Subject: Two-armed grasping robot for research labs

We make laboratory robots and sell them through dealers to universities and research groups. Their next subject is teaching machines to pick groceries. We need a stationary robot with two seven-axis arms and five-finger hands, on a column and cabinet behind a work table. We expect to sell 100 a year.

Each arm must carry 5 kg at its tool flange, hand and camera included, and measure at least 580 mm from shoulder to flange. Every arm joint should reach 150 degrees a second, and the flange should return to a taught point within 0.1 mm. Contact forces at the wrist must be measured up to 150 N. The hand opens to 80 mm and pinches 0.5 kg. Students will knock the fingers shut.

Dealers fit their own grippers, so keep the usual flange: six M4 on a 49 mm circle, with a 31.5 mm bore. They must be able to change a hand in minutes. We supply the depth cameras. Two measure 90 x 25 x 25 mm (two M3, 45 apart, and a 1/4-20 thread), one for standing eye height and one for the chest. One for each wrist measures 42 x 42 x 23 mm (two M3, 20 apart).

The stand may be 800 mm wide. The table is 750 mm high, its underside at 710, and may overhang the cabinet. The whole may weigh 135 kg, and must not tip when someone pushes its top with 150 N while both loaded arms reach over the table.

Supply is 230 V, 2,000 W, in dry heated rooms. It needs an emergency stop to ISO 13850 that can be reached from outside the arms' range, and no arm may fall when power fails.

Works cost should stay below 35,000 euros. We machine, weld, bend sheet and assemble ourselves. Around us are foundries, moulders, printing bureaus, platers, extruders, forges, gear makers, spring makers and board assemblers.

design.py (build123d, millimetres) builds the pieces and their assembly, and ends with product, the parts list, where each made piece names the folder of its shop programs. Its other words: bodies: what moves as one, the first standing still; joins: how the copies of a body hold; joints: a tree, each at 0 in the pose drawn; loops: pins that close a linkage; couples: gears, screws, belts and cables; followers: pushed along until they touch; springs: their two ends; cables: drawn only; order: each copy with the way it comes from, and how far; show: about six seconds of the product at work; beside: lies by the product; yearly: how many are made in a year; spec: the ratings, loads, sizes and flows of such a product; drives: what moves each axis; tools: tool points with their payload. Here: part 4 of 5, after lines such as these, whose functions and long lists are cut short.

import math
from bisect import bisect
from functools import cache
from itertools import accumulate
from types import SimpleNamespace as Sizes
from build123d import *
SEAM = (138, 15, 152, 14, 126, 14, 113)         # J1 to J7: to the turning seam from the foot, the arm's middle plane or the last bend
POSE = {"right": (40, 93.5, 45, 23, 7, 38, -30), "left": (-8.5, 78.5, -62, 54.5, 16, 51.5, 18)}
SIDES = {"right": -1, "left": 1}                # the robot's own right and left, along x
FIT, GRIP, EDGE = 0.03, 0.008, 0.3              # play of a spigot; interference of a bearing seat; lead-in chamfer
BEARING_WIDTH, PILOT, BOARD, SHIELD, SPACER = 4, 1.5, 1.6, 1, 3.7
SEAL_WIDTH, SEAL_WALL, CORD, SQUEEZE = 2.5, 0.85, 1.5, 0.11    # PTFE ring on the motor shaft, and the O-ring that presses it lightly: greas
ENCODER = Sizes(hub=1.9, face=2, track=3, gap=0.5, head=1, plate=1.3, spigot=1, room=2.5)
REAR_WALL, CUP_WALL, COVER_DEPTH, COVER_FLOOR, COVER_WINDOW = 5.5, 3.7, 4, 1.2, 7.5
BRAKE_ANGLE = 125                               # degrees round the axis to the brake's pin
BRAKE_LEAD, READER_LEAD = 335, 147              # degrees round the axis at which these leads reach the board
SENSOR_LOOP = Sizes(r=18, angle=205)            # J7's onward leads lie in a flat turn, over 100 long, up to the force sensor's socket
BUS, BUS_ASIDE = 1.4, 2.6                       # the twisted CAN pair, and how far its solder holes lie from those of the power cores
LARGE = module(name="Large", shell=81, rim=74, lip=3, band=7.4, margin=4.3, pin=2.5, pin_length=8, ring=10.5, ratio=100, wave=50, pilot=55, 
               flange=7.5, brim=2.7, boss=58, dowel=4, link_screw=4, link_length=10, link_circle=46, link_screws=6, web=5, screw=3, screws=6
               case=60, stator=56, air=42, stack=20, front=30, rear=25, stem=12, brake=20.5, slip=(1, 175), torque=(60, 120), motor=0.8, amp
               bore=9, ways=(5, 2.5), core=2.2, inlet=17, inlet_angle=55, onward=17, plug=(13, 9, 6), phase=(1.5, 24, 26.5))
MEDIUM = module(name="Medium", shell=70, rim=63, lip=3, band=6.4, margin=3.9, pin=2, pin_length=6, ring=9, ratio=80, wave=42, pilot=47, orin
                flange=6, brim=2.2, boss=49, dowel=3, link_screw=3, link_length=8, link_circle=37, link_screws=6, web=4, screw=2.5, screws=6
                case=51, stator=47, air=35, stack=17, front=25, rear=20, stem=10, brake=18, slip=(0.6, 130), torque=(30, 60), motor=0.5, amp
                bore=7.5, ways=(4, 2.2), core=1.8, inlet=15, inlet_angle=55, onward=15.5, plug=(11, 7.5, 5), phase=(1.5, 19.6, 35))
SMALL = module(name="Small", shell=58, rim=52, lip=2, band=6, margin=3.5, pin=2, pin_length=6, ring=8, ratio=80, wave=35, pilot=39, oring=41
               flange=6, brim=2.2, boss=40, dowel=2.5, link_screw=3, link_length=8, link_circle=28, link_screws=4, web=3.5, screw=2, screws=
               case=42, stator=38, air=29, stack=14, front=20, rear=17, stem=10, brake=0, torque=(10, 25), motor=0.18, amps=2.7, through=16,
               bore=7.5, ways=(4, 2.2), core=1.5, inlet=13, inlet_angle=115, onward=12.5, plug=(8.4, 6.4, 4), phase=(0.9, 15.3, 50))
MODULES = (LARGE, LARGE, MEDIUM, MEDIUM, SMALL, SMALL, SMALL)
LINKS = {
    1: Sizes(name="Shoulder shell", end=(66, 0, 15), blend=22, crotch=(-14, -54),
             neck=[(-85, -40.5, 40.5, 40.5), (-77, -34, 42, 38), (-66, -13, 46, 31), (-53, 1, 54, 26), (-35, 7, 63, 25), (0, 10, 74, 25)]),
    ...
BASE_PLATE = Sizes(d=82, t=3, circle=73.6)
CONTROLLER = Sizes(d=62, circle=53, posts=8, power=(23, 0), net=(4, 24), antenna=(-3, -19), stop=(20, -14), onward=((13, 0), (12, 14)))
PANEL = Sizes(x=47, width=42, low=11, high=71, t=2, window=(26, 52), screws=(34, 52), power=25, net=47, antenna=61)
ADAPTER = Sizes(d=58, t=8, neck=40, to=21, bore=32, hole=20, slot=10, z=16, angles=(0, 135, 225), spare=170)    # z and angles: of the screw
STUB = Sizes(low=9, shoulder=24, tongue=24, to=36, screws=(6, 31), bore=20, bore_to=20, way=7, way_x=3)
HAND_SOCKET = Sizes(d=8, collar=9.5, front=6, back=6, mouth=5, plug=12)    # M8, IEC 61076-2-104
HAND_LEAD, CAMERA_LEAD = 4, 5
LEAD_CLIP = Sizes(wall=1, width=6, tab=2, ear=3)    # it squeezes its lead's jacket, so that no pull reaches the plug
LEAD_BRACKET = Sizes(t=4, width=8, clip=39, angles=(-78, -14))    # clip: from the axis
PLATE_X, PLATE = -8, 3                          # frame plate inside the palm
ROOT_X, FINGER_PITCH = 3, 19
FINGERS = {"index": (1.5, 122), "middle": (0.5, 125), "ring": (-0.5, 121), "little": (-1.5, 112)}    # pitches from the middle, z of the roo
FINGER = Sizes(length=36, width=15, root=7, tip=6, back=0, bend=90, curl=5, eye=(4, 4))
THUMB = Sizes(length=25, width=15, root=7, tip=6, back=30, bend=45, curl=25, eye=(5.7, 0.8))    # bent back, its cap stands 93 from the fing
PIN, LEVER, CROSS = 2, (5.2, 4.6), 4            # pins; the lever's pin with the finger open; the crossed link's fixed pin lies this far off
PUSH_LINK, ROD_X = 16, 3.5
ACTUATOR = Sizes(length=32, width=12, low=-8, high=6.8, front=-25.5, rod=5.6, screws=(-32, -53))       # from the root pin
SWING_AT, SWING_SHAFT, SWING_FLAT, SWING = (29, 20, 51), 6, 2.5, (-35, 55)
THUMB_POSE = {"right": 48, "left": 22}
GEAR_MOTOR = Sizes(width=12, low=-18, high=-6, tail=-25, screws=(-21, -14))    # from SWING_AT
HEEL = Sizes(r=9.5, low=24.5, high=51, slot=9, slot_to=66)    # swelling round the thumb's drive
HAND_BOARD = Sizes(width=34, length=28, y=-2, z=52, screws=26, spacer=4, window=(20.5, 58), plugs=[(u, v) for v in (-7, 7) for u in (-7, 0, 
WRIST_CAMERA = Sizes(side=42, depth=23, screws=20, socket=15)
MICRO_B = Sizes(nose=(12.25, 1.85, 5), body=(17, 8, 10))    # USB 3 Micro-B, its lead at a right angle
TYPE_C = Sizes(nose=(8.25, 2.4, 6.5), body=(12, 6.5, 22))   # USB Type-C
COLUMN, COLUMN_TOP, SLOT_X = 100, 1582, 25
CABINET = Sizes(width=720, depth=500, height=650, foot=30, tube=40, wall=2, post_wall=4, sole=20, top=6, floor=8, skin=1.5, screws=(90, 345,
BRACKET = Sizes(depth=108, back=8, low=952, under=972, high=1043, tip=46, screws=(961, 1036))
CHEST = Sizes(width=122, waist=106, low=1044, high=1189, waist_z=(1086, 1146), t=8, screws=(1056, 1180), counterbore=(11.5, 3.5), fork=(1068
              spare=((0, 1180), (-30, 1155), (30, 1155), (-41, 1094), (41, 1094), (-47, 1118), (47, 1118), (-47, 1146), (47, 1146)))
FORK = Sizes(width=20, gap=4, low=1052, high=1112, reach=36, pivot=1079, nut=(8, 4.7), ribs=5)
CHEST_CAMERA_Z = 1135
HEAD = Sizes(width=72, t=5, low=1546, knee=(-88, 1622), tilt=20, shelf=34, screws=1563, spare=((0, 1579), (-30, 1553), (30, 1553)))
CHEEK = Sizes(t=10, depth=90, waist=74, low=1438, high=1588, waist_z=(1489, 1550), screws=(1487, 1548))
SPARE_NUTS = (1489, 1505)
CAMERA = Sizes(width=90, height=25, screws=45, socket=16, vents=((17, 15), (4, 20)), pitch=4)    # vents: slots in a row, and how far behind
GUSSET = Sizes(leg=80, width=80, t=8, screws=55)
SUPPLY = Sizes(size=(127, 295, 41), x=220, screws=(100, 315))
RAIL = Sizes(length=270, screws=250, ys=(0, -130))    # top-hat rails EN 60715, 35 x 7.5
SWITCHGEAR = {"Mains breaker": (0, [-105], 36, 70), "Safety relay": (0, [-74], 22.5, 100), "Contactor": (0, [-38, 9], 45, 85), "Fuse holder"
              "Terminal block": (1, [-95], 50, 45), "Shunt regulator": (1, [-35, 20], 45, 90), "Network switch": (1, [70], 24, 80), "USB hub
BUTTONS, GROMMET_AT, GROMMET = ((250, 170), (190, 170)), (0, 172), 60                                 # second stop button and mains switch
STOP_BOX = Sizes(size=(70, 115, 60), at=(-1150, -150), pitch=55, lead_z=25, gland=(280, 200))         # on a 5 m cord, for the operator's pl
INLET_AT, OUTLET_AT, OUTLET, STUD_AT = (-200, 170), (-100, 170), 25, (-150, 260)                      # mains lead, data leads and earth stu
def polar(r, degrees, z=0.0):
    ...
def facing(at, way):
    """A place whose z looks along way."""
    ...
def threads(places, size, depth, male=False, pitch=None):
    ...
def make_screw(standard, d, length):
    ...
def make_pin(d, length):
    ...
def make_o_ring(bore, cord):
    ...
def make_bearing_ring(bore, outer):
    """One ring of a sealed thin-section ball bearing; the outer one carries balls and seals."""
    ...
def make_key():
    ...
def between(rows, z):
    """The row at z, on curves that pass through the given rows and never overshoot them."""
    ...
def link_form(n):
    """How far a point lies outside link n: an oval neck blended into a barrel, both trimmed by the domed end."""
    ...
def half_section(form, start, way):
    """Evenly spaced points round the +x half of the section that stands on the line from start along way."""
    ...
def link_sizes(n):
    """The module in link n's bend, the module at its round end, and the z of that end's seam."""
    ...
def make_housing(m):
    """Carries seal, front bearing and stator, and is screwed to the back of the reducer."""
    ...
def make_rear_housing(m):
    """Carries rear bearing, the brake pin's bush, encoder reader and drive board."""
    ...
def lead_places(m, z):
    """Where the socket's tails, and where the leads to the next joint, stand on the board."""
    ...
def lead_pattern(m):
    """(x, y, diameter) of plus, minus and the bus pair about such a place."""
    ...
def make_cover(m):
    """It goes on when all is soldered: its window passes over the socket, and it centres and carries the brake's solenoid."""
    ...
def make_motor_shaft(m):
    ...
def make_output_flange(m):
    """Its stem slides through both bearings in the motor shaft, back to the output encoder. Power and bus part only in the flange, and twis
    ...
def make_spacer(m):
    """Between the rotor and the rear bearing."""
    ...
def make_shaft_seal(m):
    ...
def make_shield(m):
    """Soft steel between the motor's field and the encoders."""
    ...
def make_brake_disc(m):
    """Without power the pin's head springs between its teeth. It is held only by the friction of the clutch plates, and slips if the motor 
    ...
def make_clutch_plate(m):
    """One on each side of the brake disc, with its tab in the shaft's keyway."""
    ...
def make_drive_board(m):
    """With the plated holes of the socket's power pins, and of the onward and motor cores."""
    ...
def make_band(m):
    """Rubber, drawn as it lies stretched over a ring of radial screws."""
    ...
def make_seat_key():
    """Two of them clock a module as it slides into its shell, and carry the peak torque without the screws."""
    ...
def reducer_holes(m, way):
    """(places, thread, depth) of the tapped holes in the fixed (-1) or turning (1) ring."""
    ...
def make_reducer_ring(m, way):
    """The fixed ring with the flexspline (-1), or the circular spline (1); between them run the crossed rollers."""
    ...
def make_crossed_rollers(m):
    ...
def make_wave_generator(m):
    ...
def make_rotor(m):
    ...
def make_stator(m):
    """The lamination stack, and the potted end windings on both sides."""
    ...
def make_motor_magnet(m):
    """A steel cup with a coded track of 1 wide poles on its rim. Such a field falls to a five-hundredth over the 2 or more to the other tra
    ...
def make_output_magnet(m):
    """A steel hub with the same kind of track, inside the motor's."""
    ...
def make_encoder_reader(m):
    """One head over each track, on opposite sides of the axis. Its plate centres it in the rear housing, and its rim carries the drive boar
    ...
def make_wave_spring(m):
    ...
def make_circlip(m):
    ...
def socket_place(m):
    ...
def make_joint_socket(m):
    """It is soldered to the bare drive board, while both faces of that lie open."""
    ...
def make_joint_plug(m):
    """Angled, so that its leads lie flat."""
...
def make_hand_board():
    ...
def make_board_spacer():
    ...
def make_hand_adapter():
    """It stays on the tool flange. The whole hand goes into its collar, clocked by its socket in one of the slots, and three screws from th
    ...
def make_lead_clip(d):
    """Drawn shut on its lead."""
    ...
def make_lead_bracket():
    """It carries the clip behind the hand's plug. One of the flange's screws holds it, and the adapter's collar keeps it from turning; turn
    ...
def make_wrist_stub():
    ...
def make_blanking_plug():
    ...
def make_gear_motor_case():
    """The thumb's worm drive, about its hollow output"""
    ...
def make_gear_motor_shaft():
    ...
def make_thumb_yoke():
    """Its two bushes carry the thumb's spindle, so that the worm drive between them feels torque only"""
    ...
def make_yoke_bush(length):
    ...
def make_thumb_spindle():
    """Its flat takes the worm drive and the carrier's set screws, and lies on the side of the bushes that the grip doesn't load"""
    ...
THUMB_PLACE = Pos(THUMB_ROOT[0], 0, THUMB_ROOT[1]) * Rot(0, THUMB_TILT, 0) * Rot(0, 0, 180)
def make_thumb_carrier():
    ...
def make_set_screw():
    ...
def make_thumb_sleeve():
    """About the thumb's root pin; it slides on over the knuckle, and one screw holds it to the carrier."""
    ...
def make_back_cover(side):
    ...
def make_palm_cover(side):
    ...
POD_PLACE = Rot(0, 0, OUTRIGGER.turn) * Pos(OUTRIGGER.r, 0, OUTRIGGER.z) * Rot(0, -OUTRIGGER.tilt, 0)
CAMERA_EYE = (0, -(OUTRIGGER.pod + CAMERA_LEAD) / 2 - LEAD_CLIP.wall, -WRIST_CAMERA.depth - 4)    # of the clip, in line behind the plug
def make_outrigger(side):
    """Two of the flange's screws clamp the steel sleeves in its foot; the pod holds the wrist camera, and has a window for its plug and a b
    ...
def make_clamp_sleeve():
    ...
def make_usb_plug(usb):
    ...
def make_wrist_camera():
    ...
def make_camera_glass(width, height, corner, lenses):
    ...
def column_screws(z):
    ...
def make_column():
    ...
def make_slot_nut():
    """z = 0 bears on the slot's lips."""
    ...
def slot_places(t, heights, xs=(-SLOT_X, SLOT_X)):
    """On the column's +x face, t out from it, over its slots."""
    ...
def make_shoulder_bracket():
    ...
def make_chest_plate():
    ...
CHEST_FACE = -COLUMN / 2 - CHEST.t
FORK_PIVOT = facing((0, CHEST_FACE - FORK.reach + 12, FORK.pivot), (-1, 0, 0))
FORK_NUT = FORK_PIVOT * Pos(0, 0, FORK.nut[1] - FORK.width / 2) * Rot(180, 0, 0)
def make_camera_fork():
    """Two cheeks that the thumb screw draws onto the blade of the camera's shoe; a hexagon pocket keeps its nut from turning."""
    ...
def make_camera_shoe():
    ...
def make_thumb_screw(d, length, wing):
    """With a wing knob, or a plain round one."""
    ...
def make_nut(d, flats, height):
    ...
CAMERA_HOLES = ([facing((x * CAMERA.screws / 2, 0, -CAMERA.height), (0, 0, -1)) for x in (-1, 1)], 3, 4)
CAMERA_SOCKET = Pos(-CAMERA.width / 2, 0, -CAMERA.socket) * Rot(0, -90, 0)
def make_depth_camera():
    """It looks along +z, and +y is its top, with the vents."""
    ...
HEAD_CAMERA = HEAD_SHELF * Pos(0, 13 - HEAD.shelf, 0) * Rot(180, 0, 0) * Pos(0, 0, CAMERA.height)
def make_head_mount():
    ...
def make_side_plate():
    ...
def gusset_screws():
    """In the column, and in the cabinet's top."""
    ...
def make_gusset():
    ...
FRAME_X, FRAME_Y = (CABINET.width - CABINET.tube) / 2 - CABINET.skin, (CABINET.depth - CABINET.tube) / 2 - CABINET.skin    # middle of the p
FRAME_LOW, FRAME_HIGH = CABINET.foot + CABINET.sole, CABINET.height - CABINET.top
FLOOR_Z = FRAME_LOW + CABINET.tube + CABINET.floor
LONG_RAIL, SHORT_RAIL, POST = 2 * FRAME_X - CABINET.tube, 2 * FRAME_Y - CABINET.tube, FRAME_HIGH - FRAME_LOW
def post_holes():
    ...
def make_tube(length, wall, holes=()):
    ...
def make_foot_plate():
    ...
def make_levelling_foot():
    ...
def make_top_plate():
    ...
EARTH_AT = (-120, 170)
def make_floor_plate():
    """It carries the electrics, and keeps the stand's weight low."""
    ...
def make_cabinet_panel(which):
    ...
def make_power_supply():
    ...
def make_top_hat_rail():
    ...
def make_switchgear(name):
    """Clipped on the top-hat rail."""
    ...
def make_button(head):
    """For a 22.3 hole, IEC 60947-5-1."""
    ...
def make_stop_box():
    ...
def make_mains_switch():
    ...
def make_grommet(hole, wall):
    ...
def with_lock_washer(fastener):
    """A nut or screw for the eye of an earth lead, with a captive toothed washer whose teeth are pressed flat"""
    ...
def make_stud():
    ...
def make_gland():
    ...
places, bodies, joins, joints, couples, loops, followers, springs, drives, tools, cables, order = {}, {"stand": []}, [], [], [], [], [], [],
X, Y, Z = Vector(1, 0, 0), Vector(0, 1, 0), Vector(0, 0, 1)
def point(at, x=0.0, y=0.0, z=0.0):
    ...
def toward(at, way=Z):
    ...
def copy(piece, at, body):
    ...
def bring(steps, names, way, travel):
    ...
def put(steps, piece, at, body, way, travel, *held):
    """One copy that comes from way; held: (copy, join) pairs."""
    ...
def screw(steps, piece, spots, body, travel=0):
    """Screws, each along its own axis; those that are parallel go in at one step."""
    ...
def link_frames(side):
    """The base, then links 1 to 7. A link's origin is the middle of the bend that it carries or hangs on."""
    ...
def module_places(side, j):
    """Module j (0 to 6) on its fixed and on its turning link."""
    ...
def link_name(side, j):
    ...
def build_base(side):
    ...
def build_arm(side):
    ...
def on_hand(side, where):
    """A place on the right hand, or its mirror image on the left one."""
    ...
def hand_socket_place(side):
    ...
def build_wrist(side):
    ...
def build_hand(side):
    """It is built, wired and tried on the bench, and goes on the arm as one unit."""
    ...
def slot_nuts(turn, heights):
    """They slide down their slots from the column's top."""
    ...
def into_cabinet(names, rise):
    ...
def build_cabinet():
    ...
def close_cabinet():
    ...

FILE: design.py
def build_column():
    up, front = [0, 0, 1], [0, -1, 0]
    bolt = lambda piece, turn, t, heights: screw(order, piece, [Rot(0, 0, turn) * p for p in slot_places(t, heights)], "stand")
    put(order, "Column", Pos(0, 0, CABINET.height), "stand", up, 50)
    into_cabinet([copy("Cap screw M12x30", p, "stand") for p in column_screws(FRAME_HIGH)], -120)
    for turn in (90, -90):
        slot_nuts(turn, [CABINET.height + GUSSET.screws])
        put(order, "Gusset", Rot(0, 0, turn), "stand", toward(Rot(0, 0, turn), X + Z), 20)
        bolt("Button screw M6x20", turn, GUSSET.t, [CABINET.height + GUSSET.screws])
        screw(order, "Button screw M6x16", [Rot(0, 0, turn) * p for p in gusset_screws()[1]], "stand")
    for turn in (0, 180):
        out = toward(Rot(0, 0, turn), X)
        slot_nuts(turn, [*BRACKET.screws, *CHEEK.screws])
        put(order, "Shoulder bracket", Rot(0, 0, turn), "stand", out, 30)
        bolt("Button screw M6x20", turn, BRACKET.back, BRACKET.screws)
        put(order, "Side plate", Rot(0, 0, turn) * Pos(COLUMN / 2, 0, 0) * Plane.YZ.location, "stand", out, 30)
        spots = [Rot(0, 0, turn) * p for p in slot_places(CHEEK.t, CHEEK.screws)]
        screw(order, "Button screw M6x20", spots[:3 if turn else 4], "stand")
        screw(order, "Knob screw M6x20", spots[3 if turn else 4:], "stand")
    slot_nuts(-90, [*CHEST.screws, *SPARE_NUTS, HEAD.screws])
    joins.extend([nut, "Column-1", "clamp"] for nut in bodies["stand"][-6:-2])    # the four spare nuts stay by their sprung balls
    put(order, "Chest plate", Pos(0, -COLUMN / 2, 0) * Rot(90, 0, 0), "stand", front, 30)
    bolt("Button screw M6x16", -90, CHEST.t - CHEST.counterbore[1], CHEST.screws)
    put(order, "Camera fork", Pos(), "stand", front, 30)
    screw(order, "Cap screw M4x12", [facing((0, CHEST_FACE - 5, z), (0, -1, 0)) for z in CHEST.fork], "stand", 40)
    put(order, "Camera shoe", Pos(), "stand", front, 40)
    put(order, "Nut M5", FORK_NUT, "stand", [1, 0, 0], 10)
    put(order, "Wing screw M5x20", FORK_PIVOT * Pos(0, 0, FORK.width / 2), "stand", [-1, 0, 0], 30)
    put(order, "Head mount", Pos(), "stand", front, 30)
    bolt("Button screw M6x16", -90, HEAD.t, [HEAD.screws])
    for at, way in ((CHEST_CAMERA, up), (HEAD_CAMERA, toward(HEAD_CAMERA))):
        bring(order, [camera := copy("Depth camera", at, "stand"), copy("Depth camera glass", at, "stand")], way, 20)
        put(order, "USB plug", at * CAMERA_SOCKET, "stand", toward(at * CAMERA_SOCKET), 12, (camera, "press"))
    screw(order, "Button screw M3x8", [HEAD_CAMERA * p * Pos(0, 0, HEAD.t) for p in CAMERA_HOLES[0]], "stand")


CHEST_CAMERA = Pos(0, FORK_PIVOT.position.Y - CAMERA.height / 2, CHEST_CAMERA_Z) * Rot(90, 0, 0)


# ================================================================== cables
# Rails:
#   mains 230 V 10 A: cord, gland, two-pole switch and breaker, both supplies. The earth core ends on the floor plate's own screw, and goes on
#     by the terminal block to both supplies and to a stud on each panel; these seats are masked against the powder.
#   drive, 24 V for each arm, 8 A usual; the controller shares out at most 32 A, for a second, among the joints: supply, 16 A time-lag fuse, two contactors
#     in series, plug in the base, controller, then a pair of PTFE cores from board to board, 2 mm2 up to J3, 1.3 up to J5 and 1 beyond.
#     Every core, plug and board on the way bears the fuse's 16 A for good. A shunt regulator behind the contactors takes the braking energy.
#   hands, 24 V 1 A each: from behind the contactors, by a 2 A fuse, the lead in the outer sleeve and the plug at the wrist. The hand board makes 12 V, 3 A.
#   logic, 24 V 2 A: first supply, 4 A fuse, safety relay, network switch and USB hub. All 0 V returns meet on the terminal block.
#   5 V: each camera takes it from the hub by its USB lead. Hub and switch each have a lead out to the computer, which is left out.
# Each motor hangs on the bridge of its own drive board by a sleeved three-core lead, each brake solenoid (1 A to pull in) on that board's brake socket,
# and the reader of both encoders on its encoder socket. CAN FD runs beside the power pair, up to the force sensor; controller and sensor each end it with 120 ohm.
# The cores to the next joint are gripped by a bush in the cover, and lie sleeved in the flange's two bores. Between these they twist as one greased bundle on the
# stem's axis, over 60 to 77 and the arch: 3 degrees a mm at most, and at J7 a lay of 19 bundle diameters, which draws 0.3 from the arch.
# Their crimped contacts latch into the plug once they are threaded, and a slack turn lets the next module, or the force sensor, be plugged in front of its shell.
# The six drives of a hand hang on the hand board, which the hub commands by RS-485.
# Stop, category 1: the break contacts of both stop buttons lie in series on the safety relay's two channels. It tells both controllers at once, by the
# signal pair in their power leads; they halt the arms and drop the brake pins, and 0.5 s later both contactors open. Reset is on the stop box only.
# J5 to J7 have no pin: without power their boards short the motors' phases, and a loaded wrist can only creep down.
# The outer sleeves slide in their ties. While they are on, the controller's soft limits keep J1 to J6 within 45 degrees of POSE; J7 has its whole range.
# Hand and camera leads are clipped on link 7 behind their plugs, and hang in a bight behind the wrist. From the sleeve's end they are 530 and 495 long on the right arm
# and 385 and 500 on the left
# Outer runs are (link, x, y, z).
SLEEVES = {"right": [(0, -52, 110, 903), (0, -96, 110, 860), (0, -155, 100, 841), (0, -203, 90, 868), (0, -236, 80, 931), (0, -252, 65, 1018), (0, -256, 50, 1103),
              (2, -268, 35, 1148), (2, -303, 5, 1175), (3, -354, -45, 1178), (3, -403, -100, 1159), (4, -442, -170, 1117), (4, -459, -235, 1079), (5, -461, -270, 1052)],
    "left": [(0, 118, 85, 1006), (0, 115, 75, 1080), (0, 112, 55, 1136), (1, 123, 5, 1170), (1, 152, -50, 1179), (2, 195, -72, 1163), (2, 274, -72, 1137),
             (3, 352, -78, 1113), (3, 392, -82, 1085), (4, 432, -88, 1027), (4, 475, -105, 967), (5, 527, -130, 920), (5, 573, -160, 917), (5, 595, -190, 947),
             (5, 585, -215, 979)]}
CAMERA_LEADS = {"right": [(5, -466, -310, 1036), (5, -475, -349, 1033), (6, -471, -376, 1015), (6, -446, -409, 993), (6, -388, -418, 968), (7, -340, -381, 936), (7, -302, -392, 927),
              (7, -279, -429, 936)],
    "left": [(5, 564, -245, 999), (6, 529, -272, 1020), (6, 492, -270, 1025), (6, 462, -234, 1005), (6, 443, -195, 979), (6, 412, -185, 965), (7, 374, -206, 972), (7, 359, -244, 985),
             (7, 338, -326, 1009), (7, 332, -350, 1011)]}
HAND_LEADS = {"right": [(5, -473, -295, 1029), (5, -501, -310, 1002), (6, -528, -335, 950), (6, -534, -350, 898), (6, -510, -345, 835), (7, -472, -345, 808), (7, -444, -352, 822),
              (7, -441, -378, 871), (7, -412, -410, 871), (7, -398, -448, 846)],
    "left": [(5, 566, -238, 996), (6, 535, -266, 987), (6, 524, -266, 958), (6, 521, -218, 921), (6, 504, -199, 904), (6, 477, -199, 890), (6, 457, -225, 879), (7, 455, -265, 878)]}
POWER_LEADS = {"right": [(0, -220, 7, 944), (0, -212, 25, 909), (0, -182, 60, 864)],
    "left": [(0, 224, 5, 935), (0, 216, 20, 897), (0, 198, 55, 853)]}
NETWORK_LEADS = {"right": [(0, -213, 13, 968), (0, -207, 20, 929), (0, -177, 45, 872)],
    "left": [(0, 204, 12, 968), (0, 186, 20, 933), (0, 171, 40, 892)]}
SPARE_COILS = [("right", [(5, -480, -290, 1020), (5, -528, -295, 979), (5, -561, -300, 918), (5, -554, -300, 877), (5, -520, -300, 852), (5, -487, -295, 861), (5, -476, -290, 906),
                          (5, -483, -282, 967), (5, -472, -278, 1014)]),
               ("right", [(5, -486, -280, 1018), (5, -509, -282, 994), (5, -520, -285, 936), (5, -521, -285, 863), (5, -502, -283, 829), (5, -483, -280, 862), (5, -489, -272, 955),
                          (5, -476, -268, 1012)]),
               ("right", [(5, -459, -325, 1037), (5, -487, -330, 1054), (5, -514, -335, 1040), (5, -524, -340, 1003), (5, -508, -358, 992), (5, -478, -378, 1015), (5, -452, -378, 1042)]),
               ("right", [(4, -366, -235, 1057), (4, -373, -275, 1049), (4, -411, -330, 1048), (5, -455, -355, 1047), (5, -499, -350, 1038), (5, -521, -345, 1016)]),
               ("left", [(5, 564, -232, 993), (5, 547, -250, 972), (6, 532, -262, 945), (6, 530, -262, 915), (6, 545, -245, 925), (5, 557, -232, 967)])]
CHEST_LEAD = [(0, -84, -82, 1123), (0, -126, -80, 1109), (0, -84, -72, 1131), (0, -55, -70, 1147), (0, -48, -72, 1104), (0, -30, -72, 1057), (0, 9, -70, 1012),
              (0, 53, -68, 1001), (0, 82, -66, 1028), (0, 88, -55, 1068), (0, 82, -20, 1073), (0, 80, 40, 1057)]
HEAD_LEAD = [(0, -84, -92, 1626), (0, -64, -50, 1616), (0, -34, 10, 1607)]
SIDE_LEAD = [(0, 60, 58, 1140), (0, 67, 60, 1081), (0, 76, 64, 1040), (0, 60, 90, 930)]
SPARE_USB = [(0, 79, 95, 1048), (0, 131, 110, 946), (0, 155, 115, 879), (0, 147, 120, 810), (0, 124, 125, 876), (0, 132, 120, 945), (0, 84, 103, 1050)]    # of the left wrist camera
TIES = (("right", 2, 62), ("right", 4, 52), ("right", 5, -50), ("left", 3, -56), ("left", 6, 44))    # arm, link, z
TIE_TAILS = ([(3, 372, -82, 1098), (3, 349, -82, 1051)], [(6, 494, -244, 1034), (6, 489, -248, 1043)])    # on the left arm
SPLICES = {"right": [(5, -518, -284, 950), (5, -520, -285, 932)], "left": [(5, 550, -247, 976), (5, 541, -255, 963)]}    # sleeves on the spare leads
COUPLER = [(5, 551, -238, 952), (5, 547, -243, 918)]                              # moulded on the left arm's spare lead
BOOTS = {"power": (13, 16), "net": (8, 10)}                                       # diameter and length of the rubber boots behind the plugs in the base
CORE_FINISH = ("red plastic", "blue plastic", "yellow plastic")


def cable(d, run, finish="black rubber"):
    """run: (body, point) or (body, point, direction); without a direction it heads from the point before to the one after."""
    through = []
    for k, (body, at, *way) in enumerate(run):
        heading = sum(((Vector(b[1]) - Vector(a[1])).normalized() for a, b in zip(run[max(k - 1, 0):k + 1], run[max(k, 1):k + 2])), Vector())
        through.append([body, list(at), way[0] if way else [round(v, 4) for v in heading.normalized()]])
    cables.append({"d": d, "finish": finish, "through": through})


def outer(side, run):
    return [(link_name(side, link), at) for link, *at in run]


def fixed(*points):
    return [("stand", p) for p in points]


def side_by_side(body, at, run, core):
    """The ways of plus, minus and the bus pair; run: (middle, direction in which they lie beside each other)."""
    return [[(body, point(at, *(Vector(p) + Vector(across).normalized() * k * (core + 0.1)))) for p, across in run] for k in (-1, 0, 1)]


def ending_in(body, at, run, core, mouth, m):
    """The three ways along run, and on into the back of the plug that sits on mouth."""
    back = mouth * Pos(m.plug[0] / 2, 0, m.plug[2] / 2)
    ways = side_by_side(body, at, [*run, (point(back), toward(back, -Y))], core)
    return [way[:-1] + [(*way[-1], toward(at * back, -X))] for way in ways]


def into_plug(side, j, core):
    """The last stretch to the plug of module j, with the slack by which the module can be drawn out: at a bend a flat bight over its cover, at a roll a turn behind it."""
    m = MODULES[j]
    z, first = socket_place(m).position.Z - m.plug[2] / 2, m.inlet_angle - 45
    if j % 2:
        bight = ((m.case / 2 + 1, 1), (m.case / 2 - 4, 0.67), ((m.case / 2 + m.inlet) / 2, 0.3), (m.inlet + 3.5, 0))
        run = [(polar(r, a := first - share * (first + 72), z), polar(1, a + 40 * (share == 1))) for r, share in bight]
    else:
        run = [(polar(m.inlet + 3 - a / 90, first - a, z - 0.5 - min(a, 135) / 25 - a / 150), polar(1, first - a)) for a in range(0, first + (400 if j else 265), 45)][::-1]
    return ending_in(link_name(side, j), module_places(side, j)[0], run, core, socket_place(m), m)


def into_sensor(side):
    """From the middle of J7's flange outward, and round to the force sensor's plug."""
    z, (r, last) = SENSOR_SOCKET.position.Z - SMALL.plug[2] / 2, (SENSOR_LOOP.r + 1, SENSOR_LOOP.angle - 40)
    run = [((0, -5, z), -X), ((3, -12, z), (-1, -1, 0)), ((10, -14, z), (0.3, -1, 0))] + [(polar(r, a, z), polar(1, a)) for a in range(last - 180, last + 1, 45)]
    return ending_in(link_name(side, 7), module_places(side, 6)[1], run, SMALL.core, SENSOR_SOCKET, SMALL)[::-1]


def through_joint(side, j):
    """Plus, minus and the bus pair: back from the board through the bush, in an arch to the axis, twisting together along the stem, and apart through the flange."""
    m, (at, out), own, turning = MODULES[j], module_places(side, j), link_name(side, j), link_name(side, j + 1)
    twisted = lambda share: at * Rot(0, 0, (-1 if j % 2 else 1) * POSE[side][j] * share) * Pos(0, 0, m.end + (m.ring - m.end) * share)
    trio = lambda power, bus: [(power, m.core / 2), (power, -m.core / 2), (bus, 0)]
    rise, runs = (m.onward + m.way_x[0]) / 2, []
    for (x, y, _), (u, v), bore, arch in zip(lead_pattern(m), trio(-0.5, 0.9), trio(*m.way_x), (rise, rise, rise + 1)):
        x += lead_places(m, 0)[1].position.X
        runs.append([(own, point(at, x, y, z), toward(at, -Z)) for z in (m.board_z - BOARD, m.end)]
                    + [(own, point(at, (x + u) / 2, (y + v) / 2, m.end - arch), toward(at, X)), (own, point(at, u, v, m.end), toward(at))]
                    + [(own, point(twisted(1 / 3), u, v)), (turning, point(twisted(2 / 3), u, v))]
                    + [(turning, point(out, *bore, z), toward(out)) for z in (m.ring, m.top - 1)])
    return runs


def along_link(n):
    """(y, z) of the wires' way through link n, from one module's flange toward the next one's cover."""
    (bend, roll, seam), middle = link_sizes(n), lambda z: (sum(between(LINKS[n].neck, z)[:2]) / 2, z)
    if n % 2:
        rear = -SEAM[n] - bend.end
        return [(3, seam + roll.top + 9), middle(0.58 * seam), (rear - 7, -bend.case / 2 - 9)]
    web = -SEAM[n - 1] - bend.top - bend.web
    return [(web - 2.4, 7), (web - 3.2, bend.rim / 3), (web - 3.2, bend.rim / 2), (web + 4, bend.rim / 2 + 12)]


def wire_arm(side):
    frames = link_frames(side)
    for j, m in enumerate(MODULES):
        at, own, turning = module_places(side, j)[0], link_name(side, j), link_name(side, j + 1)
        if j < 6:
            ways = side_by_side(turning, frames[j + 1], [((0, y, z), X) for y, z in along_link(j + 1)], m.core)
            ways = [way + end for way, end in zip(ways, into_plug(side, j + 1, m.core))]
        else:
            ways = into_sensor(side)
        for d, start, way, finish in zip((m.core, m.core, BUS), through_joint(side, j), ways, CORE_FINISH):
            cable(d, start + way, finish)
        lead = ((m.lead_r + 0.8, m.rotor_z - m.rotor - 2), (m.cup - 0.9, m.cup_z), (m.cup - 0.9, m.tail + 1), (m.cup - 1.5, m.reader_z), (m.cup - 2, m.board_z))
        cable(1.5, [(own, point(at, 0, -r, z), toward(at, -Z)) for r, z in lead], "blue plastic")    # three PTFE cores in a sleeve, of 1 mm2 at J1 to J4, bonded flat along the wall, clear of the brake disc; one of them is drawn
        cable(0.7, [(own, point(at, *polar((m.cup + m.stem / 2) / 2, READER_LEAD - a, z))) for a, z in ((30, m.reader_z - ENCODER.plate), (0, m.board_z + 1.6))], "white plastic")
        if m.brake:    # the long way round the cover's wall, so that it can be plugged with the cover lifted
            z = m.end + COVER_FLOOR + 0.7
            run = [(m.cup - 0.8, a, z) for a in range(BRAKE_ANGLE + 15, BRAKE_LEAD - 20, 20)] + [(m.cup - 4, BRAKE_LEAD, m.board_z - BOARD - 1.6)]
            cable(1, [(own, point(at, *polar(*p))) for p in run], "white plastic")
    base, board = frames[0], 0.2 + BASE_PLATE.t + CONTROLLER.posts + BOARD
    (x, y), bus = CONTROLLER.onward
    rising = side_by_side("stand", base, [(polar(15, 55, board + 42), polar(1, 55))], LARGE.core)
    for d, (x, y), way, end, finish in zip((LARGE.core, LARGE.core, BUS), ((x, y - 3.6), (x, y + 3.6), bus), rising, into_plug(side, 0, LARGE.core), CORE_FINISH):
        cable(d, [("stand", point(base, x, y, z), toward(base)) for z in (board + 4, board + 18)] + way + end, finish)
    cable(BUS, fixed(point(base, PANEL.x + PANEL.t - 12, -3, PANEL.power), point(base, 0.6 * PANEL.x, -8, PANEL.power + 1), point(base, *CONTROLLER.stop, board + 4)), "yellow plastic")
    for s, finish in zip((-1, 1), CORE_FINISH):    # each power core rises in a loop, and comes straight down on to the controller's plug
        loop = [(PANEL.x + PANEL.t - 12, 3 * s, PANEL.power), (30, 14 * s, PANEL.power + 1), (25, 20 * s, PANEL.power + 10), (23, 12 * s, PANEL.power + 18)]
        cable(LARGE.core, fixed(*(point(base, *p) for p in loop)) + [("stand", point(base, CONTROLLER.power[0], 3.6 * s, z), toward(base, -Z)) for z in (board + 22, board + 14)], finish)
    for d, port in ((3, "net"), (1.2, "antenna")):
        (x, y), z = getattr(CONTROLLER, port), getattr(PANEL, port)
        cable(d, fixed(point(base, PANEL.x + PANEL.t - (12 if d > 2 else 7), 0, z), point(base, 0.55 * PANEL.x, y / 3, z), point(base, x, y, board + 4)))

def wire_hand(side):
    body, inside = link_name(side, 7), lambda *run: [(link_name(side, 7), point(on_hand(side, Pos(p)))) for p in run]
    (y, z), behind, socket = HAND_BOARD.window, HAND_BOARD_PLACE.position.X, hand_socket_place(side)

    def to_board(u, v, dy, dz):
        """Through the frame's window, dy and dz from its middle, and round the board's edge to the socket at u, v."""
        return [(-1.5, y + dy - 4, z + dz), (PLATE_X + 1, y + dy, z + dz), (behind - 1.6, y + dy - 4, z + dz), (behind - 2, HAND_BOARD.y + u + 5, HAND_BOARD.z + v), (behind - 1, HAND_BOARD.y + u, HAND_BOARD.z + v)]

    straight = (LEAD_BRACKET.clip + (LEAD_CLIP.width - ADAPTER.bore) / 2, HAND_SOCKET.front + HAND_SOCKET.plug)
    cable(HAND_LEAD, outer(side, SLEEVES[side][-1:] + HAND_LEADS[side]) + [(body, point(socket, z=z), toward(socket, -Z)) for z in straight])
    cable(2, inside((0, HAND_SOCKET.back - ADAPTER.bore / 2, ADAPTER.z), (1.5, -3.5, ADAPTER.z + 2), (STUB.way_x, 0, STUB.shoulder + 1), (STUB.way_x, 0, STUB.to), (0, 6, z - 8), *to_board(0, 0, 0, -4)))
    for (k, root), plug, dz in zip(FINGERS.values(), (5, 4, 3, 0), (3, 4.5, 1.5, -1.8)):
        rear, own = root + ACTUATOR.front - ACTUATOR.length, k * FINGER_PITCH
        cable(1.2, inside((ROD_X, own, rear), (ROD_X - 1, own + math.copysign(3, y - own), rear - 4), *to_board(*HAND_BOARD.plugs[plug], 0, dz)[own > y:]), "red plastic")
    worm = (SWING_AT[0] + GEAR_MOTOR.tail + 3, SWING_AT[1] - GEAR_MOTOR.width / 2, SWING_AT[2] + GEAR_MOTOR.high - 3)
    cable(1.2, inside(worm, (worm[0] - 1, worm[1] - 4, worm[2] + 4), (2, worm[1] - 3, z - 4), *to_board(*HAND_BOARD.plugs[1], -1, 0)), "red plastic")
    root, thumb, rear = on_hand(side, Pos(SWING_AT) * Rot(0, 0, THUMB_POSE[side])) * THUMB_PLACE, f"{side} thumb carrier", ACTUATOR.front - ACTUATOR.length
    cable(1.2, [(thumb, point(root, ROD_X, 0, rear)), (thumb, point(root, ROD_X + 3, 0, rear - 6))]
          + inside((17, SWING_AT[1], HEEL.slot_to - 3), (9, SWING_AT[1] + 2, z - 2), *to_board(*HAND_BOARD.plugs[2], 1.5, 0)[1:]), "red plastic")
    eye, plug = on_hand(side, POD_PLACE * Pos(CAMERA_EYE)), -WRIST_CAMERA.socket - MICRO_B.body[1] / 2 - CAMERA_EYE[2]
    cable(CAMERA_LEAD, outer(side, SLEEVES[side][-1:] + CAMERA_LEADS[side]) + [(body, point(eye, z=z), toward(eye)) for z in (-LEAD_CLIP.width / 2, plug)], "#7d4a78 rubber")


def down_the_back(x, y):
    """Behind the column, and through the grommet in the cabinet's top; x and y from the grommet's middle."""
    return [("stand", (GROMMET_AT[0] + x, GROMMET_AT[1] + y, z), [0, 0, -1]) for z in (CABINET.height + 70, CABINET.height - 70)]


def terminal(name, end, x=0, k=0):
    """On the rear (1) or front (-1) shoulder of the k-th such device, x from its middle."""
    row, xs, _, height = SWITCHGEAR[name]
    return (xs[k] + x, RAIL.ys[row] + 33 * end, FLOOR_Z + 4.5 + 0.7 * height)


def down_to(end):
    """Straight down on to a terminal, from above all devices."""
    return [("stand", (*end[:2], FLOOR_Z + 125), [0, 0, -1]), ("stand", end, [0, 0, -1])]


def jumper(d, a, b, finish):
    crest = ((a[0] + b[0]) / 2, (a[1] + b[1]) / 2, FLOOR_Z + 140 + math.dist(a, b) / 6)
    cable(d, [("stand", p, [0, 0, 1]) for _, p, _ in down_to(a)[::-1]] + fixed(crest) + down_to(b), finish)


def wire_cabinet():
    inlet, outlet, rear, earth = -INLET_AT[0], -OUTLET_AT[0], CABINET.depth / 2, (EARTH_AT[0] + 5, EARTH_AT[1], FLOOR_Z + 1)
    block = lambda end, k: terminal("Terminal block", end, 4 * k - 22)    # 0 V on its rear side, earth on its front
    through_rear = lambda x, z: [("stand", p, [0, -1, 0]) for p in ((x, rear + 250, 4), (x, rear + 35, z), (x, rear - 15, z))]
    stop, switch = ((x, y, CABINET.height - 50) for x, y in BUTTONS)
    cable(8, through_rear(inlet, INLET_AT[1]) + [("stand", (switch[0] + 5, switch[1], z), [0, 0, 1]) for z in (260, switch[2])])
    cable(7, [("stand", (switch[0] - 5, *switch[1:]), [0, 0, -1])] + fixed((0, 100, 380)) + down_to(terminal("Mains breaker", 1)))
    cable(5, [("stand", stop, [0, 0, -1])] + fixed((stop[0] - 40, 120, 400)) + down_to(terminal("Safety relay", 1, 2)), "yellow plastic")
    (x, y), (gland, z) = STOP_BOX.at, STOP_BOX.gland
    cable(8, [("stand", p, [0, 1, 0]) for p in ((x, y + STOP_BOX.size[1] / 2 + 20, STOP_BOX.lead_z), (x + 20, y + 300, 4))] + [("stand", (-gland - 200, rear + 400, 4), [1, 0, 0])]
          + through_rear(-gland, z) + fixed((-gland + 80, 110, 300)) + down_to(terminal("Safety relay", 1, 8)))
    cable(3, fixed((inlet, rear - 15, INLET_AT[1]), (0, EARTH_AT[1], 170), earth), "green plastic")
    jumper(3, earth, block(-1, 0), "green plastic")
    for k, (turn, depth) in enumerate(((0, FRAME_Y), (90, FRAME_X), (180, FRAME_Y), (270, FRAME_X))):
        on_panel = lambda off: point(Rot(0, 0, turn), STUD_AT[0], off - depth - CABINET.tube / 2, STUD_AT[1] + 6)
        cable(3, fixed(on_panel(2), on_panel(50)) + down_to(block(-1, k + 1)), "green plastic")
    for k, name in enumerate(("Safety relay", "Network switch", "USB hub")):
        jumper(2.5, terminal("Fuse holder", 1), terminal(name, 1, -8), "red plastic")
        jumper(2.5, terminal(name, 1, -4), block(1, k), "blue plastic")
    for dx, name in ((-3.5, "Network switch"), (3.5, "USB hub")):
        cable(5, through_rear(outlet + dx, OUTLET_AT[1]) + fixed((outlet + dx, 60, 290)) + down_to(terminal(name, 1, 8)))
    for k, (side, s) in enumerate(SIDES.items()):
        supply = lambda x: (s * SUPPLY.x + x, 10 - SUPPLY.size[1] / 2, FLOOR_Z + SUPPLY.size[2])
        switched, zero = terminal("Contactor", 1, 12 * s), block(1, 4 + 4 * k)
        jumper(7, terminal("Mains breaker", -1, 8 * s), supply(-40), "black rubber")
        jumper(3, block(-1, 6 + k), supply(-28), "green plastic")
        if k == 0:
            jumper(2.5, supply(42), terminal("Fuse holder", -1), "red plastic")
        for a, b in ((supply(30), terminal("Fuse holder", -1, 36 * s)), (terminal("Fuse holder", 1, 36 * s), terminal("Contactor", 1, 12 * s, 1)),
                     (terminal("Contactor", -1, 12 * s, 1), terminal("Contactor", -1, 12 * s)), (switched, terminal("Shunt regulator", 1, -10, k))):
            jumper(5, a, b, "red plastic")
        for a in (supply(10), terminal("Shunt regulator", 1, 10, k)):
            jumper(5, a, zero, "blue plastic")
        jumper(2.5, switched, terminal("Fuse holder", -1, 18 * s), "red plastic")
        jumper(4, terminal("Safety relay", -1, 5 * s), terminal("Contactor", -1, 0, k), "black rubber")
        below = lambda x, y: down_the_back(x, y)[1:]
        for d, start, end, finish in ((5, below(6 * s, -19), switched, "red plastic"), (5, below(6 * s, -19), zero, "blue plastic"),      # the arm's power lead
                                      (2, below(6 * s, -19), terminal("Safety relay", -1, 9 * s), "yellow plastic"),
                                      (2, below(12 * s, 0), terminal("Fuse holder", 1, 18 * s), "red plastic"), (2, below(12 * s, 0), zero, "blue plastic"),    # out of the sleeve
                                      (2.5, below(12 * s, 0), terminal("USB hub", 1, 2 + 2 * s), "yellow plastic"), (5, below(12 * s, 0), terminal("USB hub", -1, 12 * s), "#7d4a78 rubber")):
            cable(d, start + down_to(end), finish)


def wire_stand():
    for side, s in SIDES.items():
        panel = link_frames(side)[0] * PANEL_PLACE * Pos(0, 0, PANEL.t)
        for port, d, plug, run, end in (("power", 9, 36, POWER_LEADS, down_the_back(6 * s, -19)),
                                        ("net", 5, 21, NETWORK_LEADS, down_the_back(6 * s, 21) + down_to(terminal("Network switch", -1, 5 * s)))):
            boot = [("stand", point(panel * PANEL_PORTS[port], z=plug + z), toward(panel)) for z in (0, BOOTS[port][1])]
            cable(BOOTS[port][0], boot)
            cable(d, boot + outer(side, run[side]) + end)
        cable(22, outer(side, SLEEVES[side])[::-1] + fixed((18 * s, 150, 860)) + down_the_back(12 * s, 0))
    for at, run, x in ((CHEST_CAMERA, CHEST_LEAD + [(0, 30, 90, 1000)], 0), (HEAD_CAMERA, HEAD_LEAD + [(0, -22, 45, 1606), (0, -12, 66, 1585), (0, -10, 64, 1520), (0, 20, 60, 1300), *SIDE_LEAD], 1)):
        cable(4, [("stand", point(at * CAMERA_SOCKET, z=TYPE_C.body[2]), toward(at * CAMERA_SOCKET))] + outer("", run) + down_the_back(0, 10 - 21 * x) + down_to(terminal("USB hub", -1, 8 * x - 4)))
    for side, run in SPARE_COILS:
        cable(4.5, outer(side, run))
    cable(5, outer("", SPARE_USB), "#7d4a78 rubber")
    for side, run in SPLICES.items():
        cable(7.5, outer(side, run), "blue plastic")
    cable(14, outer("left", COUPLER), "light grey plastic")
    for run in TIE_TAILS:
        cable(3.5, outer("left", run))
    for side, n, z in TIES:
        points = half_section(link_form(n), (-60, z), (1, 0))
        middle, frame = (points[0] + points[-1]) / 2, link_frames(side)[n]
        ring = [p + (p - middle).normalized() * 2 for p in points[::2]]
        cable(3.5, [(link_name(side, n), point(frame, *p)) for p in ring + [Vector(-p.X, p.Y, p.Z) for p in ring[-2::-1]]])


def lay_out():
    build_cabinet()
    build_column()
    close_cabinet()
    wire_cabinet()
    wire_stand()
    for side in SIDES:
        for stage in (build_base, build_arm, build_wrist, build_hand, wire_arm, wire_hand):
            stage(side)


def copies(piece, shape):
    return [at * shape for at in places[piece]]


if __name__ == "__main__":
    lay_out()
    assembly = Compound(children=[
        *copies("Post", make_tube(POST, CABINET.post_wall, post_holes())),  # Post
        *copies("Long rail", make_tube(LONG_RAIL, CABINET.wall)),  # Long rail
        *copies("Short rail", make_tube(SHORT_RAIL, CABINET.wall)),  # Short rail
        *copies("Foot plate", make_foot_plate()),  # Foot plate
        *copies("Floor plate", make_floor_plate()),  # Floor plate
        *copies("Top plate", make_top_plate()),  # Top plate
        *copies("Front panel", make_cabinet_panel("front")),  # Front panel
        *copies("Rear panel", make_cabinet_panel("rear")),  # Rear panel
        *copies("Side panel", make_cabinet_panel("side")),  # Side panel
        *copies("Levelling foot", make_levelling_foot()),  # Levelling foot
        *copies("Power supply", make_power_supply()),  # Power supply
        *copies("Top hat rail", make_top_hat_rail()),  # Top hat rail
        *copies("Mains breaker", make_switchgear("Mains breaker")),  # Mains breaker
        *copies("Safety relay", make_switchgear("Safety relay")),  # Safety relay
        *copies("Contactor", make_switchgear("Contactor")),  # Contactor
        *copies("Fuse holder", make_switchgear("Fuse holder")),  # Fuse holder
        *copies("Terminal block", make_switchgear("Terminal block")),  # Terminal block
        *copies("Shunt regulator", make_switchgear("Shunt regulator")),  # Shunt regulator
        *copies("USB hub", make_switchgear("USB hub")),  # USB hub
        *copies("Network switch", make_switchgear("Network switch")),  # Network switch
        *copies("Stop button", make_button(40)),  # Stop button
        *copies("Reset button", make_button(29)),  # Reset button
        *copies("Stop box", make_stop_box()),  # Stop box
        *copies("Mains switch", make_mains_switch()),  # Mains switch
        *copies("Button nut", make_socket_nut(22, 28)),  # Button nut
        *copies("Grommet", make_grommet(GROMMET, CABINET.top)),  # Grommet
        *copies("Data grommet", make_grommet(OUTLET, CABINET.skin)),  # Data grommet
        *copies("Earth stud", make_stud()),  # Earth stud
        *copies("Earth screw", with_lock_washer(make_screw("ISO7045", 4, 8))),  # Earth screw
        *copies("Nut M4", with_lock_washer(make_nut(4, 7, 3.2))),  # Nut M4
        *copies("Gland nut", make_socket_nut(16, 22)),  # Gland nut
        *copies("Cable gland", make_gland()),  # Cable gland
        *copies("Column", make_column()),  # Column
        *copies("Slot nut", make_slot_nut()),  # Slot nut
        *copies("Gusset", make_gusset()),  # Gusset
        *copies("Shoulder bracket", make_shoulder_bracket()),  # Shoulder bracket
        *copies("Chest plate", make_chest_plate()),  # Chest plate
        *copies("Side plate", make_side_plate()),  # Side plate
        *copies("Camera fork", make_camera_fork()),  # Camera fork
        *copies("Head mount", make_head_mount()),  # Head mount
        *copies("Camera shoe", make_camera_shoe()),  # Camera shoe
        *copies("Wing screw M5x20", make_thumb_screw(5, 20, True)),  # Wing screw M5x20
        *copies("Knob screw M6x20", make_thumb_screw(6, 20, False)),  # Knob screw M6x20
        *copies("Nut M5", make_nut(5, *FORK.nut)),  # Nut M5
        *copies("Depth camera", make_depth_camera()),  # Depth camera
        *copies("Depth camera glass", make_camera_glass(86, 20, 9.9, (-32, -11, 18, 33))),  # Depth camera glass
        *copies("USB plug", make_usb_plug(TYPE_C)),  # USB plug
        *copies("Base shell", make_base_shell()),  # Base shell
        *copies("Base plate", make_base_plate()),  # Base plate
        *copies("Connector panel", make_connector_panel()),  # Connector panel
        *copies("Controller board", make_controller_board()),  # Controller board
        *copies("Standoff", make_standoff()),  # Standoff
        *copies("Power socket", make_socket(16, 19, 8, 12, 11)),  # Power socket
        *copies("Power socket nut", make_socket_nut(16, 19)),  # Power socket nut
        *copies("Network socket", make_socket(12, 15, 7, 12, 8)),  # Network socket
        *copies("Network socket nut", make_socket_nut(12, 15)),  # Network socket nut
        *copies("Antenna socket", make_socket(6.35, 9, 7, 7, 4)),  # Antenna socket
        *copies("Antenna socket nut", make_socket_nut(6.35, 8)),  # Antenna socket nut
        *copies("Power plug", make_plug(11, 8, 16, 28)),  # Power plug
        *copies("Network plug", make_plug(8, 7, 11, 14)),  # Network plug
        *copies("Antenna", make_antenna()),  # Antenna
        *copies("Shoulder shell", make_link_shell(1)),  # Shoulder shell
        *copies("Upper arm shell", make_link_shell(2)),  # Upper arm shell
        *copies("Upper arm cap", make_cap(2)),  # Upper arm cap
        *copies("Elbow shell", make_link_shell(3)),  # Elbow shell
        *copies("Forearm shell", make_link_shell(4)),  # Forearm shell
        *copies("Forearm cap", make_cap(4)),  # Forearm cap
        *copies("Wrist shell", make_link_shell(5)),  # Wrist shell
        *copies("Tool shell", make_link_shell(6)),  # Tool shell
        *copies("Tool cap", make_cap(6)),  # Tool cap
        *copies("Large housing", make_housing(LARGE)),  # Large housing
        *copies("Large rear housing", make_rear_housing(LARGE)),  # Large rear housing
        *copies("Large cover", make_cover(LARGE)),  # Large cover
        *copies("Large motor shaft", make_motor_shaft(LARGE)),  # Large motor shaft
        *copies("Large output flange", make_output_flange(LARGE)),  # Large output flange
        *copies("Large shield", make_shield(LARGE)),  # Large shield
        *copies("Large brake disc", make_brake_disc(LARGE)),  # Large brake disc
        *copies("Large clutch plate", make_clutch_plate(LARGE)),  # Large clutch plate
        *copies("Large wave spring", make_wave_spring(LARGE)),  # Large wave spring
        *copies("Circlip 25", make_circlip(LARGE)),  # Circlip 25
        *copies("Large drive board", make_drive_board(LARGE)),  # Large drive board
        *copies("Large flexspline", make_reducer_ring(LARGE, -1)),  # Large flexspline
        *copies("Large crossed rollers", make_crossed_rollers(LARGE)),  # Large crossed rollers
        *copies("Large circular spline", make_reducer_ring(LARGE, 1)),  # Large circular spline
        *copies("Large wave generator", make_wave_generator(LARGE)),  # Large wave generator
        *copies("Large stator", make_stator(LARGE)),  # Large stator
        *copies("Large rotor", make_rotor(LARGE)),  # Large rotor
        *copies("Large motor encoder ring", make_motor_magnet(LARGE)),  # Large motor encoder ring
        *copies("Large output encoder ring", make_output_magnet(LARGE)),  # Large output encoder ring
        *copies("Large encoder reader", make_encoder_reader(LARGE)),  # Large encoder reader
        *copies("Large socket", make_joint_socket(LARGE)),  # Large socket
        *copies("Large plug", make_joint_plug(LARGE)),  # Large plug
        *copies("Large lead bush", make_lead_bush(LARGE)),  # Large lead bush
        *copies("Large dowel", make_pin(LARGE.dowel + GRIP, LARGE.link_length)),  # Large dowel
        *copies("Large band", make_band(LARGE)),  # Large band
        *copies("Spacer 25", make_spacer(LARGE)),  # Spacer 25
        *copies("Shaft seal 30", make_shaft_seal(LARGE)),  # Shaft seal 30
        *copies("O-ring 31.5x1.5", make_o_ring(31.5, CORD)),  # O-ring 31.5x1.5
        *copies("O-ring 58x1", make_o_ring(58, 1)),  # O-ring 58x1
        *copies("Medium housing", make_housing(MEDIUM)),  # Medium housing
        *copies("Medium rear housing", make_rear_housing(MEDIUM)),  # Medium rear housing
        *copies("Medium cover", make_cover(MEDIUM)),  # Medium cover
        *copies("Medium motor shaft", make_motor_shaft(MEDIUM)),  # Medium motor shaft
        *copies("Medium output flange", make_output_flange(MEDIUM)),  # Medium output flange
        *copies("Medium shield", make_shield(MEDIUM)),  # Medium shield
        *copies("Medium brake disc", make_brake_disc(MEDIUM)),  # Medium brake disc
        *copies("Medium clutch plate", make_clutch_plate(MEDIUM)),  # Medium clutch plate
        *copies("Medium wave spring", make_wave_spring(MEDIUM)),  # Medium wave spring
        *copies("Circlip 20", make_circlip(MEDIUM)),  # Circlip 20
        *copies("Medium drive board", make_drive_board(MEDIUM)),  # Medium drive board
        *copies("Medium flexspline", make_reducer_ring(MEDIUM, -1)),  # Medium flexspline
        *copies("Medium crossed rollers", make_crossed_rollers(MEDIUM)),  # Medium crossed rollers
        *copies("Medium circular spline", make_reducer_ring(MEDIUM, 1)),  # Medium circular spline
        *copies("Medium wave generator", make_wave_generator(MEDIUM)),  # Medium wave generator
        *copies("Medium stator", make_stator(MEDIUM)),  # Medium stator
        *copies("Medium rotor", make_rotor(MEDIUM)),  # Medium rotor
        *copies("Medium motor encoder ring", make_motor_magnet(MEDIUM)),  # Medium motor encoder ring
        *copies("Medium output encoder ring", make_output_magnet(MEDIUM)),  # Medium output encoder ring
        *copies("Medium encoder reader", make_encoder_reader(MEDIUM)),  # Medium encoder reader
        *copies("Medium socket", make_joint_socket(MEDIUM)),  # Medium socket
        *copies("Medium plug", make_joint_plug(MEDIUM)),  # Medium plug
        *copies("Medium lead bush", make_lead_bush(MEDIUM)),  # Medium lead bush
        *copies("Medium dowel", make_pin(MEDIUM.dowel + GRIP, MEDIUM.link_length)),  # Medium dowel
        *copies("Medium band", make_band(MEDIUM)),  # Medium band
        *copies("Spacer 20", make_spacer(MEDIUM)),  # Spacer 20
        *copies("Shaft seal 25", make_shaft_seal(MEDIUM)),  # Shaft seal 25
        *copies("O-ring 26.5x1.5", make_o_ring(26.5, CORD)),  # O-ring 26.5x1.5
        *copies("O-ring 49x1", make_o_ring(49, 1)),  # O-ring 49x1
        *copies("Small housing", make_housing(SMALL)),  # Small housing
        *copies("Small rear housing", make_rear_housing(SMALL)),  # Small rear housing
        *copies("Small cover", make_cover(SMALL)),  # Small cover
        *copies("Small motor shaft", make_motor_shaft(SMALL)),  # Small motor shaft
        *copies("Small output flange", make_output_flange(SMALL)),  # Small output flange
        *copies("Small shield", make_shield(SMALL)),  # Small shield
        *copies("Small drive board", make_drive_board(SMALL)),  # Small drive board
        *copies("Small flexspline", make_reducer_ring(SMALL, -1)),  # Small flexspline
        *copies("Small crossed rollers", make_crossed_rollers(SMALL)),  # Small crossed rollers
        *copies("Small circular spline", make_reducer_ring(SMALL, 1)),  # Small circular spline
        *copies("Small wave generator", make_wave_generator(SMALL)),  # Small wave generator
        *copies("Small stator", make_stator(SMALL)),  # Small stator
        *copies("Small rotor", make_rotor(SMALL)),  # Small rotor
        *copies("Small motor encoder ring", make_motor_magnet(SMALL)),  # Small motor encoder ring
        *copies("Small output encoder ring", make_output_magnet(SMALL)),  # Small output encoder ring
        *copies("Small encoder reader", make_encoder_reader(SMALL)),  # Small encoder reader
        *copies("Small socket", make_joint_socket(SMALL)),  # Small socket
        *copies("Small plug", make_joint_plug(SMALL)),  # Small plug
        *copies("Small lead bush", make_lead_bush(SMALL)),  # Small lead bush
        *copies("Small dowel", make_pin(SMALL.dowel + GRIP, SMALL.link_length)),  # Small dowel
        *copies("Small band", make_band(SMALL)),  # Small band
        *copies("Spacer 17", make_spacer(SMALL)),  # Spacer 17
        *copies("Shaft seal 20", make_shaft_seal(SMALL)),  # Shaft seal 20
        *copies("O-ring 21.5x1.5", make_o_ring(21.5, CORD)),  # O-ring 21.5x1.5
        *copies("O-ring 41x1", make_o_ring(41, 1)),  # O-ring 41x1
        *copies("Bearing 6700 inner ring", make_bearing_ring(10, False)),  # Bearing 6700 inner ring
        *copies("Bearing 6700 outer ring", make_bearing_ring(10, True)),  # Bearing 6700 outer ring
        *copies("Bearing 6701 inner ring", make_bearing_ring(12, False)),  # Bearing 6701 inner ring
        *copies("Bearing 6701 outer ring", make_bearing_ring(12, True)),  # Bearing 6701 outer ring
        *copies("Bearing 6703 inner ring", make_bearing_ring(17, False)),  # Bearing 6703 inner ring
        *copies("Bearing 6703 outer ring", make_bearing_ring(17, True)),  # Bearing 6703 outer ring
        *copies("Bearing 6704 inner ring", make_bearing_ring(20, False)),  # Bearing 6704 inner ring
        *copies("Bearing 6704 outer ring", make_bearing_ring(20, True)),  # Bearing 6704 outer ring
        *copies("Bearing 6705 inner ring", make_bearing_ring(25, False)),  # Bearing 6705 inner ring
        *copies("Bearing 6705 outer ring", make_bearing_ring(25, True)),  # Bearing 6705 outer ring
        *copies("Bearing 6706 inner ring", make_bearing_ring(30, False)),  # Bearing 6706 inner ring
        *copies("Bearing 6706 outer ring", make_bearing_ring(30, True)),  # Bearing 6706 outer ring
        *copies("Key", make_key()),  # Key
        *copies("Seat key", make_seat_key()),  # Seat key
        *copies("Brake solenoid", make_solenoid()),  # Brake solenoid
        *copies("Brake plunger", make_brake_plunger()),  # Brake plunger
        *copies("Brake pin", make_brake_pin()),  # Brake pin
        *copies("Brake spring", make_brake_spring()),  # Brake spring
        *copies("Bush 5x7x5", make_brake_bush()),  # Bush 5x7x5
        *copies("Sensor can", make_sensor_can()),  # Sensor can
        *copies("Force sensor", make_force_sensor()),  # Force sensor
        *copies("Hand adapter", make_hand_adapter()),  # Hand adapter
        *copies("Wrist stub", make_wrist_stub()),  # Wrist stub
        *copies("Hand socket", make_socket(HAND_SOCKET.d, HAND_SOCKET.collar, HAND_SOCKET.front, HAND_SOCKET.back, HAND_SOCKET.mouth)),  # Hand socket
        *copies("Hand plug", make_plug(HAND_SOCKET.mouth, HAND_SOCKET.front, HAND_SOCKET.collar, HAND_SOCKET.plug)),  # Hand plug
        *copies("Lead bracket", make_lead_bracket()),  # Lead bracket
        *copies("Lead clip 4", make_lead_clip(HAND_LEAD)),  # Lead clip 4
        *copies("Lead clip 5", make_lead_clip(CAMERA_LEAD)),  # Lead clip 5
        *copies("Blanking plug", make_blanking_plug()),  # Blanking plug
        *copies("Palm frame", make_palm_frame()),  # Palm frame
        *copies("Knuckle", make_knuckle(FINGER)),  # Knuckle
        *copies("Thumb knuckle", make_knuckle(THUMB)),  # Thumb knuckle
        *copies("Finger first segment", make_first_segment(FINGER)),  # Finger first segment

        *copies("Finger tip", make_tip_segment(FINGER)),  # Finger tip
        *copies("Finger crossed link", make_crossed_link(FINGER)),  # Finger crossed link
        *copies("Thumb first segment", make_first_segment(THUMB)),  # Thumb first segment
        *copies("Thumb tip", make_tip_segment(THUMB)),  # Thumb tip
        *copies("Thumb crossed link", make_crossed_link(THUMB)),  # Thumb crossed link
        *copies("Push link", make_push_link()),  # Push link
        *copies("Finger spring", make_opening_spring(FINGER)),  # Finger spring
        *copies("Thumb spring", make_opening_spring(THUMB)),  # Thumb spring
        *copies("Grip pad", make_grip_pad()),  # Grip pad
        *copies("Thumb cap", make_thumb_cap()),  # Thumb cap
        *copies("Actuator case", make_actuator_case()),  # Actuator case
        *copies("Actuator rod", make_actuator_rod()),  # Actuator rod
        *copies("Worm drive case", make_gear_motor_case()),  # Worm drive case
        *copies("Worm drive shaft", make_gear_motor_shaft()),  # Worm drive shaft
        *copies("Thumb yoke", make_thumb_yoke()),  # Thumb yoke
        *copies("Thumb spindle", make_thumb_spindle()),  # Thumb spindle
        *copies("Bush 6x8x4", make_yoke_bush(4)),  # Bush 6x8x4
        *copies("Bush 6x8x6", make_yoke_bush(6)),  # Bush 6x8x6
        *copies("Thumb carrier", make_thumb_carrier()),  # Thumb carrier
        *copies("Thumb sleeve", make_thumb_sleeve()),  # Thumb sleeve
        *copies("Hand board", make_hand_board()),  # Hand board
        *copies("Board spacer", make_board_spacer()),  # Board spacer
        *copies("Right back cover", make_back_cover("right")),  # Right back cover
        *copies("Right palm cover", make_palm_cover("right")),  # Right palm cover
        *copies("Right outrigger", make_outrigger("right")),  # Right outrigger
        *copies("Left back cover", make_back_cover("left")),  # Left back cover
        *copies("Left palm cover", make_palm_cover("left")),  # Left palm cover
        *copies("Left outrigger", make_outrigger("left")),  # Left outrigger
        *copies("Wrist camera", make_wrist_camera()),  # Wrist camera
        *copies("Wrist camera glass", make_camera_glass(39, 39, 5, (-9, 9))),  # Wrist camera glass
        *copies("Angled USB plug", make_usb_plug(MICRO_B)),  # Angled USB plug
        *copies("Clamp sleeve", make_clamp_sleeve()),  # Clamp sleeve
        *copies("Pin 2x6", make_pin(PIN, 6)),  # Pin 2x6
        *copies("Pin 2x14", make_pin(PIN, 14)),  # Pin 2x14
        *copies("Set screw M3x4", make_set_screw()),  # Set screw M3x4
        *copies("Button screw M2.5x6", make_screw("ISO7380", 2.5, 6)),  # Button screw M2.5x6
        *copies("Button screw M3x6", make_screw("ISO7380", 3, 6)),  # Button screw M3x6
        *copies("Button screw M3x8", make_screw("ISO7380", 3, 8)),  # Button screw M3x8
        *copies("Button screw M4x10", make_screw("ISO7380", 4, 10)),  # Button screw M4x10
        *copies("Button screw M4x16", make_screw("ISO7380", 4, 16)),  # Button screw M4x16
        *copies("Button screw M4x6", make_screw("ISO7380", 4, 6)),  # Button screw M4x6
        *copies("Button screw M6x16", make_screw("ISO7380", 6, 16)),  # Button screw M6x16
        *copies("Button screw M6x20", make_screw("ISO7380", 6, 20)),  # Button screw M6x20
        *copies("Cap screw M12x30", make_screw("ISO4762", 12, 30)),  # Cap screw M12x30
        *copies("Cap screw M2.5x8", make_screw("ISO4762", 2.5, 8)),  # Cap screw M2.5x8
        *copies("Cap screw M2x6", make_screw("ISO4762", 2, 6)),  # Cap screw M2x6
        *copies("Cap screw M3x8", make_screw("ISO4762", 3, 8)),  # Cap screw M3x8
        *copies("Cap screw M4x12", make_screw("ISO4762", 4, 12)),  # Cap screw M4x12
        *copies("Cap screw M4x20", make_screw("ISO4762", 4, 20)),  # Cap screw M4x20
        *copies("Cap screw M5x20", make_screw("ISO4762", 5, 20)),  # Cap screw M5x20
        *copies("Pan screw M2x14", make_screw("ISO7045", 2, 14)),  # Pan screw M2x14
        *copies("Pan screw M2x4", make_screw("ISO7045", 2, 4)),  # Pan screw M2x4
        *copies("Pan screw M2x5", make_screw("ISO7045", 2, 5)),  # Pan screw M2x5
        *copies("Pan screw M2x6", make_screw("ISO7045", 2, 6)),  # Pan screw M2x6
        *copies("Pan screw M2x8", make_screw("ISO7045", 2, 8)),  # Pan screw M2x8
        *copies("Pan screw M3x6", make_screw("ISO7045", 3, 6)),  # Pan screw M3x6
        *copies("Sunk screw M2.5x8", make_screw("ISO10642", 2.5, 8)),  # Sunk screw M2.5x8
        *copies("Sunk screw M2x6", make_screw("ISO10642", 2, 6)),  # Sunk screw M2x6
        *copies("Tapping screw 2.2x9.5", make_screw("TAPPING", 2.2, 9.5)),  # Tapping screw 2.2x9.5
    ])

# Shells and fingers are A356 heat treated to T6, and are named by the base grade
ALLOY, HARD, SHEET, CAST = "aluminium 6061-T6", "aluminium 7075-T6", "aluminium 5052-H32", "aluminium A356"
MILD, TOUGH, STAINLESS, BRONZE, NYLON = "mild steel S235", "alloy steel 42CrMo4", "stainless steel 304", "phosphor bronze", "PA12"
WHITE, PALE, GREY, BLACK, GREEN, RUBBER = "#eef1f2 paint", "#e2e3dc plastic", "#7f8c94 paint", "black plastic", "green plastic", "black rubber"
ANODISED, DARK, BRIGHT, STEEL, POLISHED = "anodised aluminium", "black anodised aluminium", "aluminium", "steel", "polished nickel"


def made(name, material, finish):
    return {"folder": name.lower().replace(" ", "_"), "material": material, "finish": finish}


def bought(what, finish, grams, **more):
    return {"bought": what, "finish": finish, "grams": grams, **more}


def reducer_order(m):
    return f"strain wave reducer made to order, {m.shell} x {2 * m.ring:g}, {m.ratio}:1, {m.torque[0]} N m rated, {m.torque[1]} N m peak, with crossed-roller bearing"


def reducer_threads(m, way):
    return [t for holes in reducer_holes(m, way) for t in threads(*holes)]


def encoder(m):
    return f"absolute dual ring encoder, multipole, bores {m.rear} and {m.stem}, 19 bit, 3.3 V 0.3 W, with a turn counter that works without power"
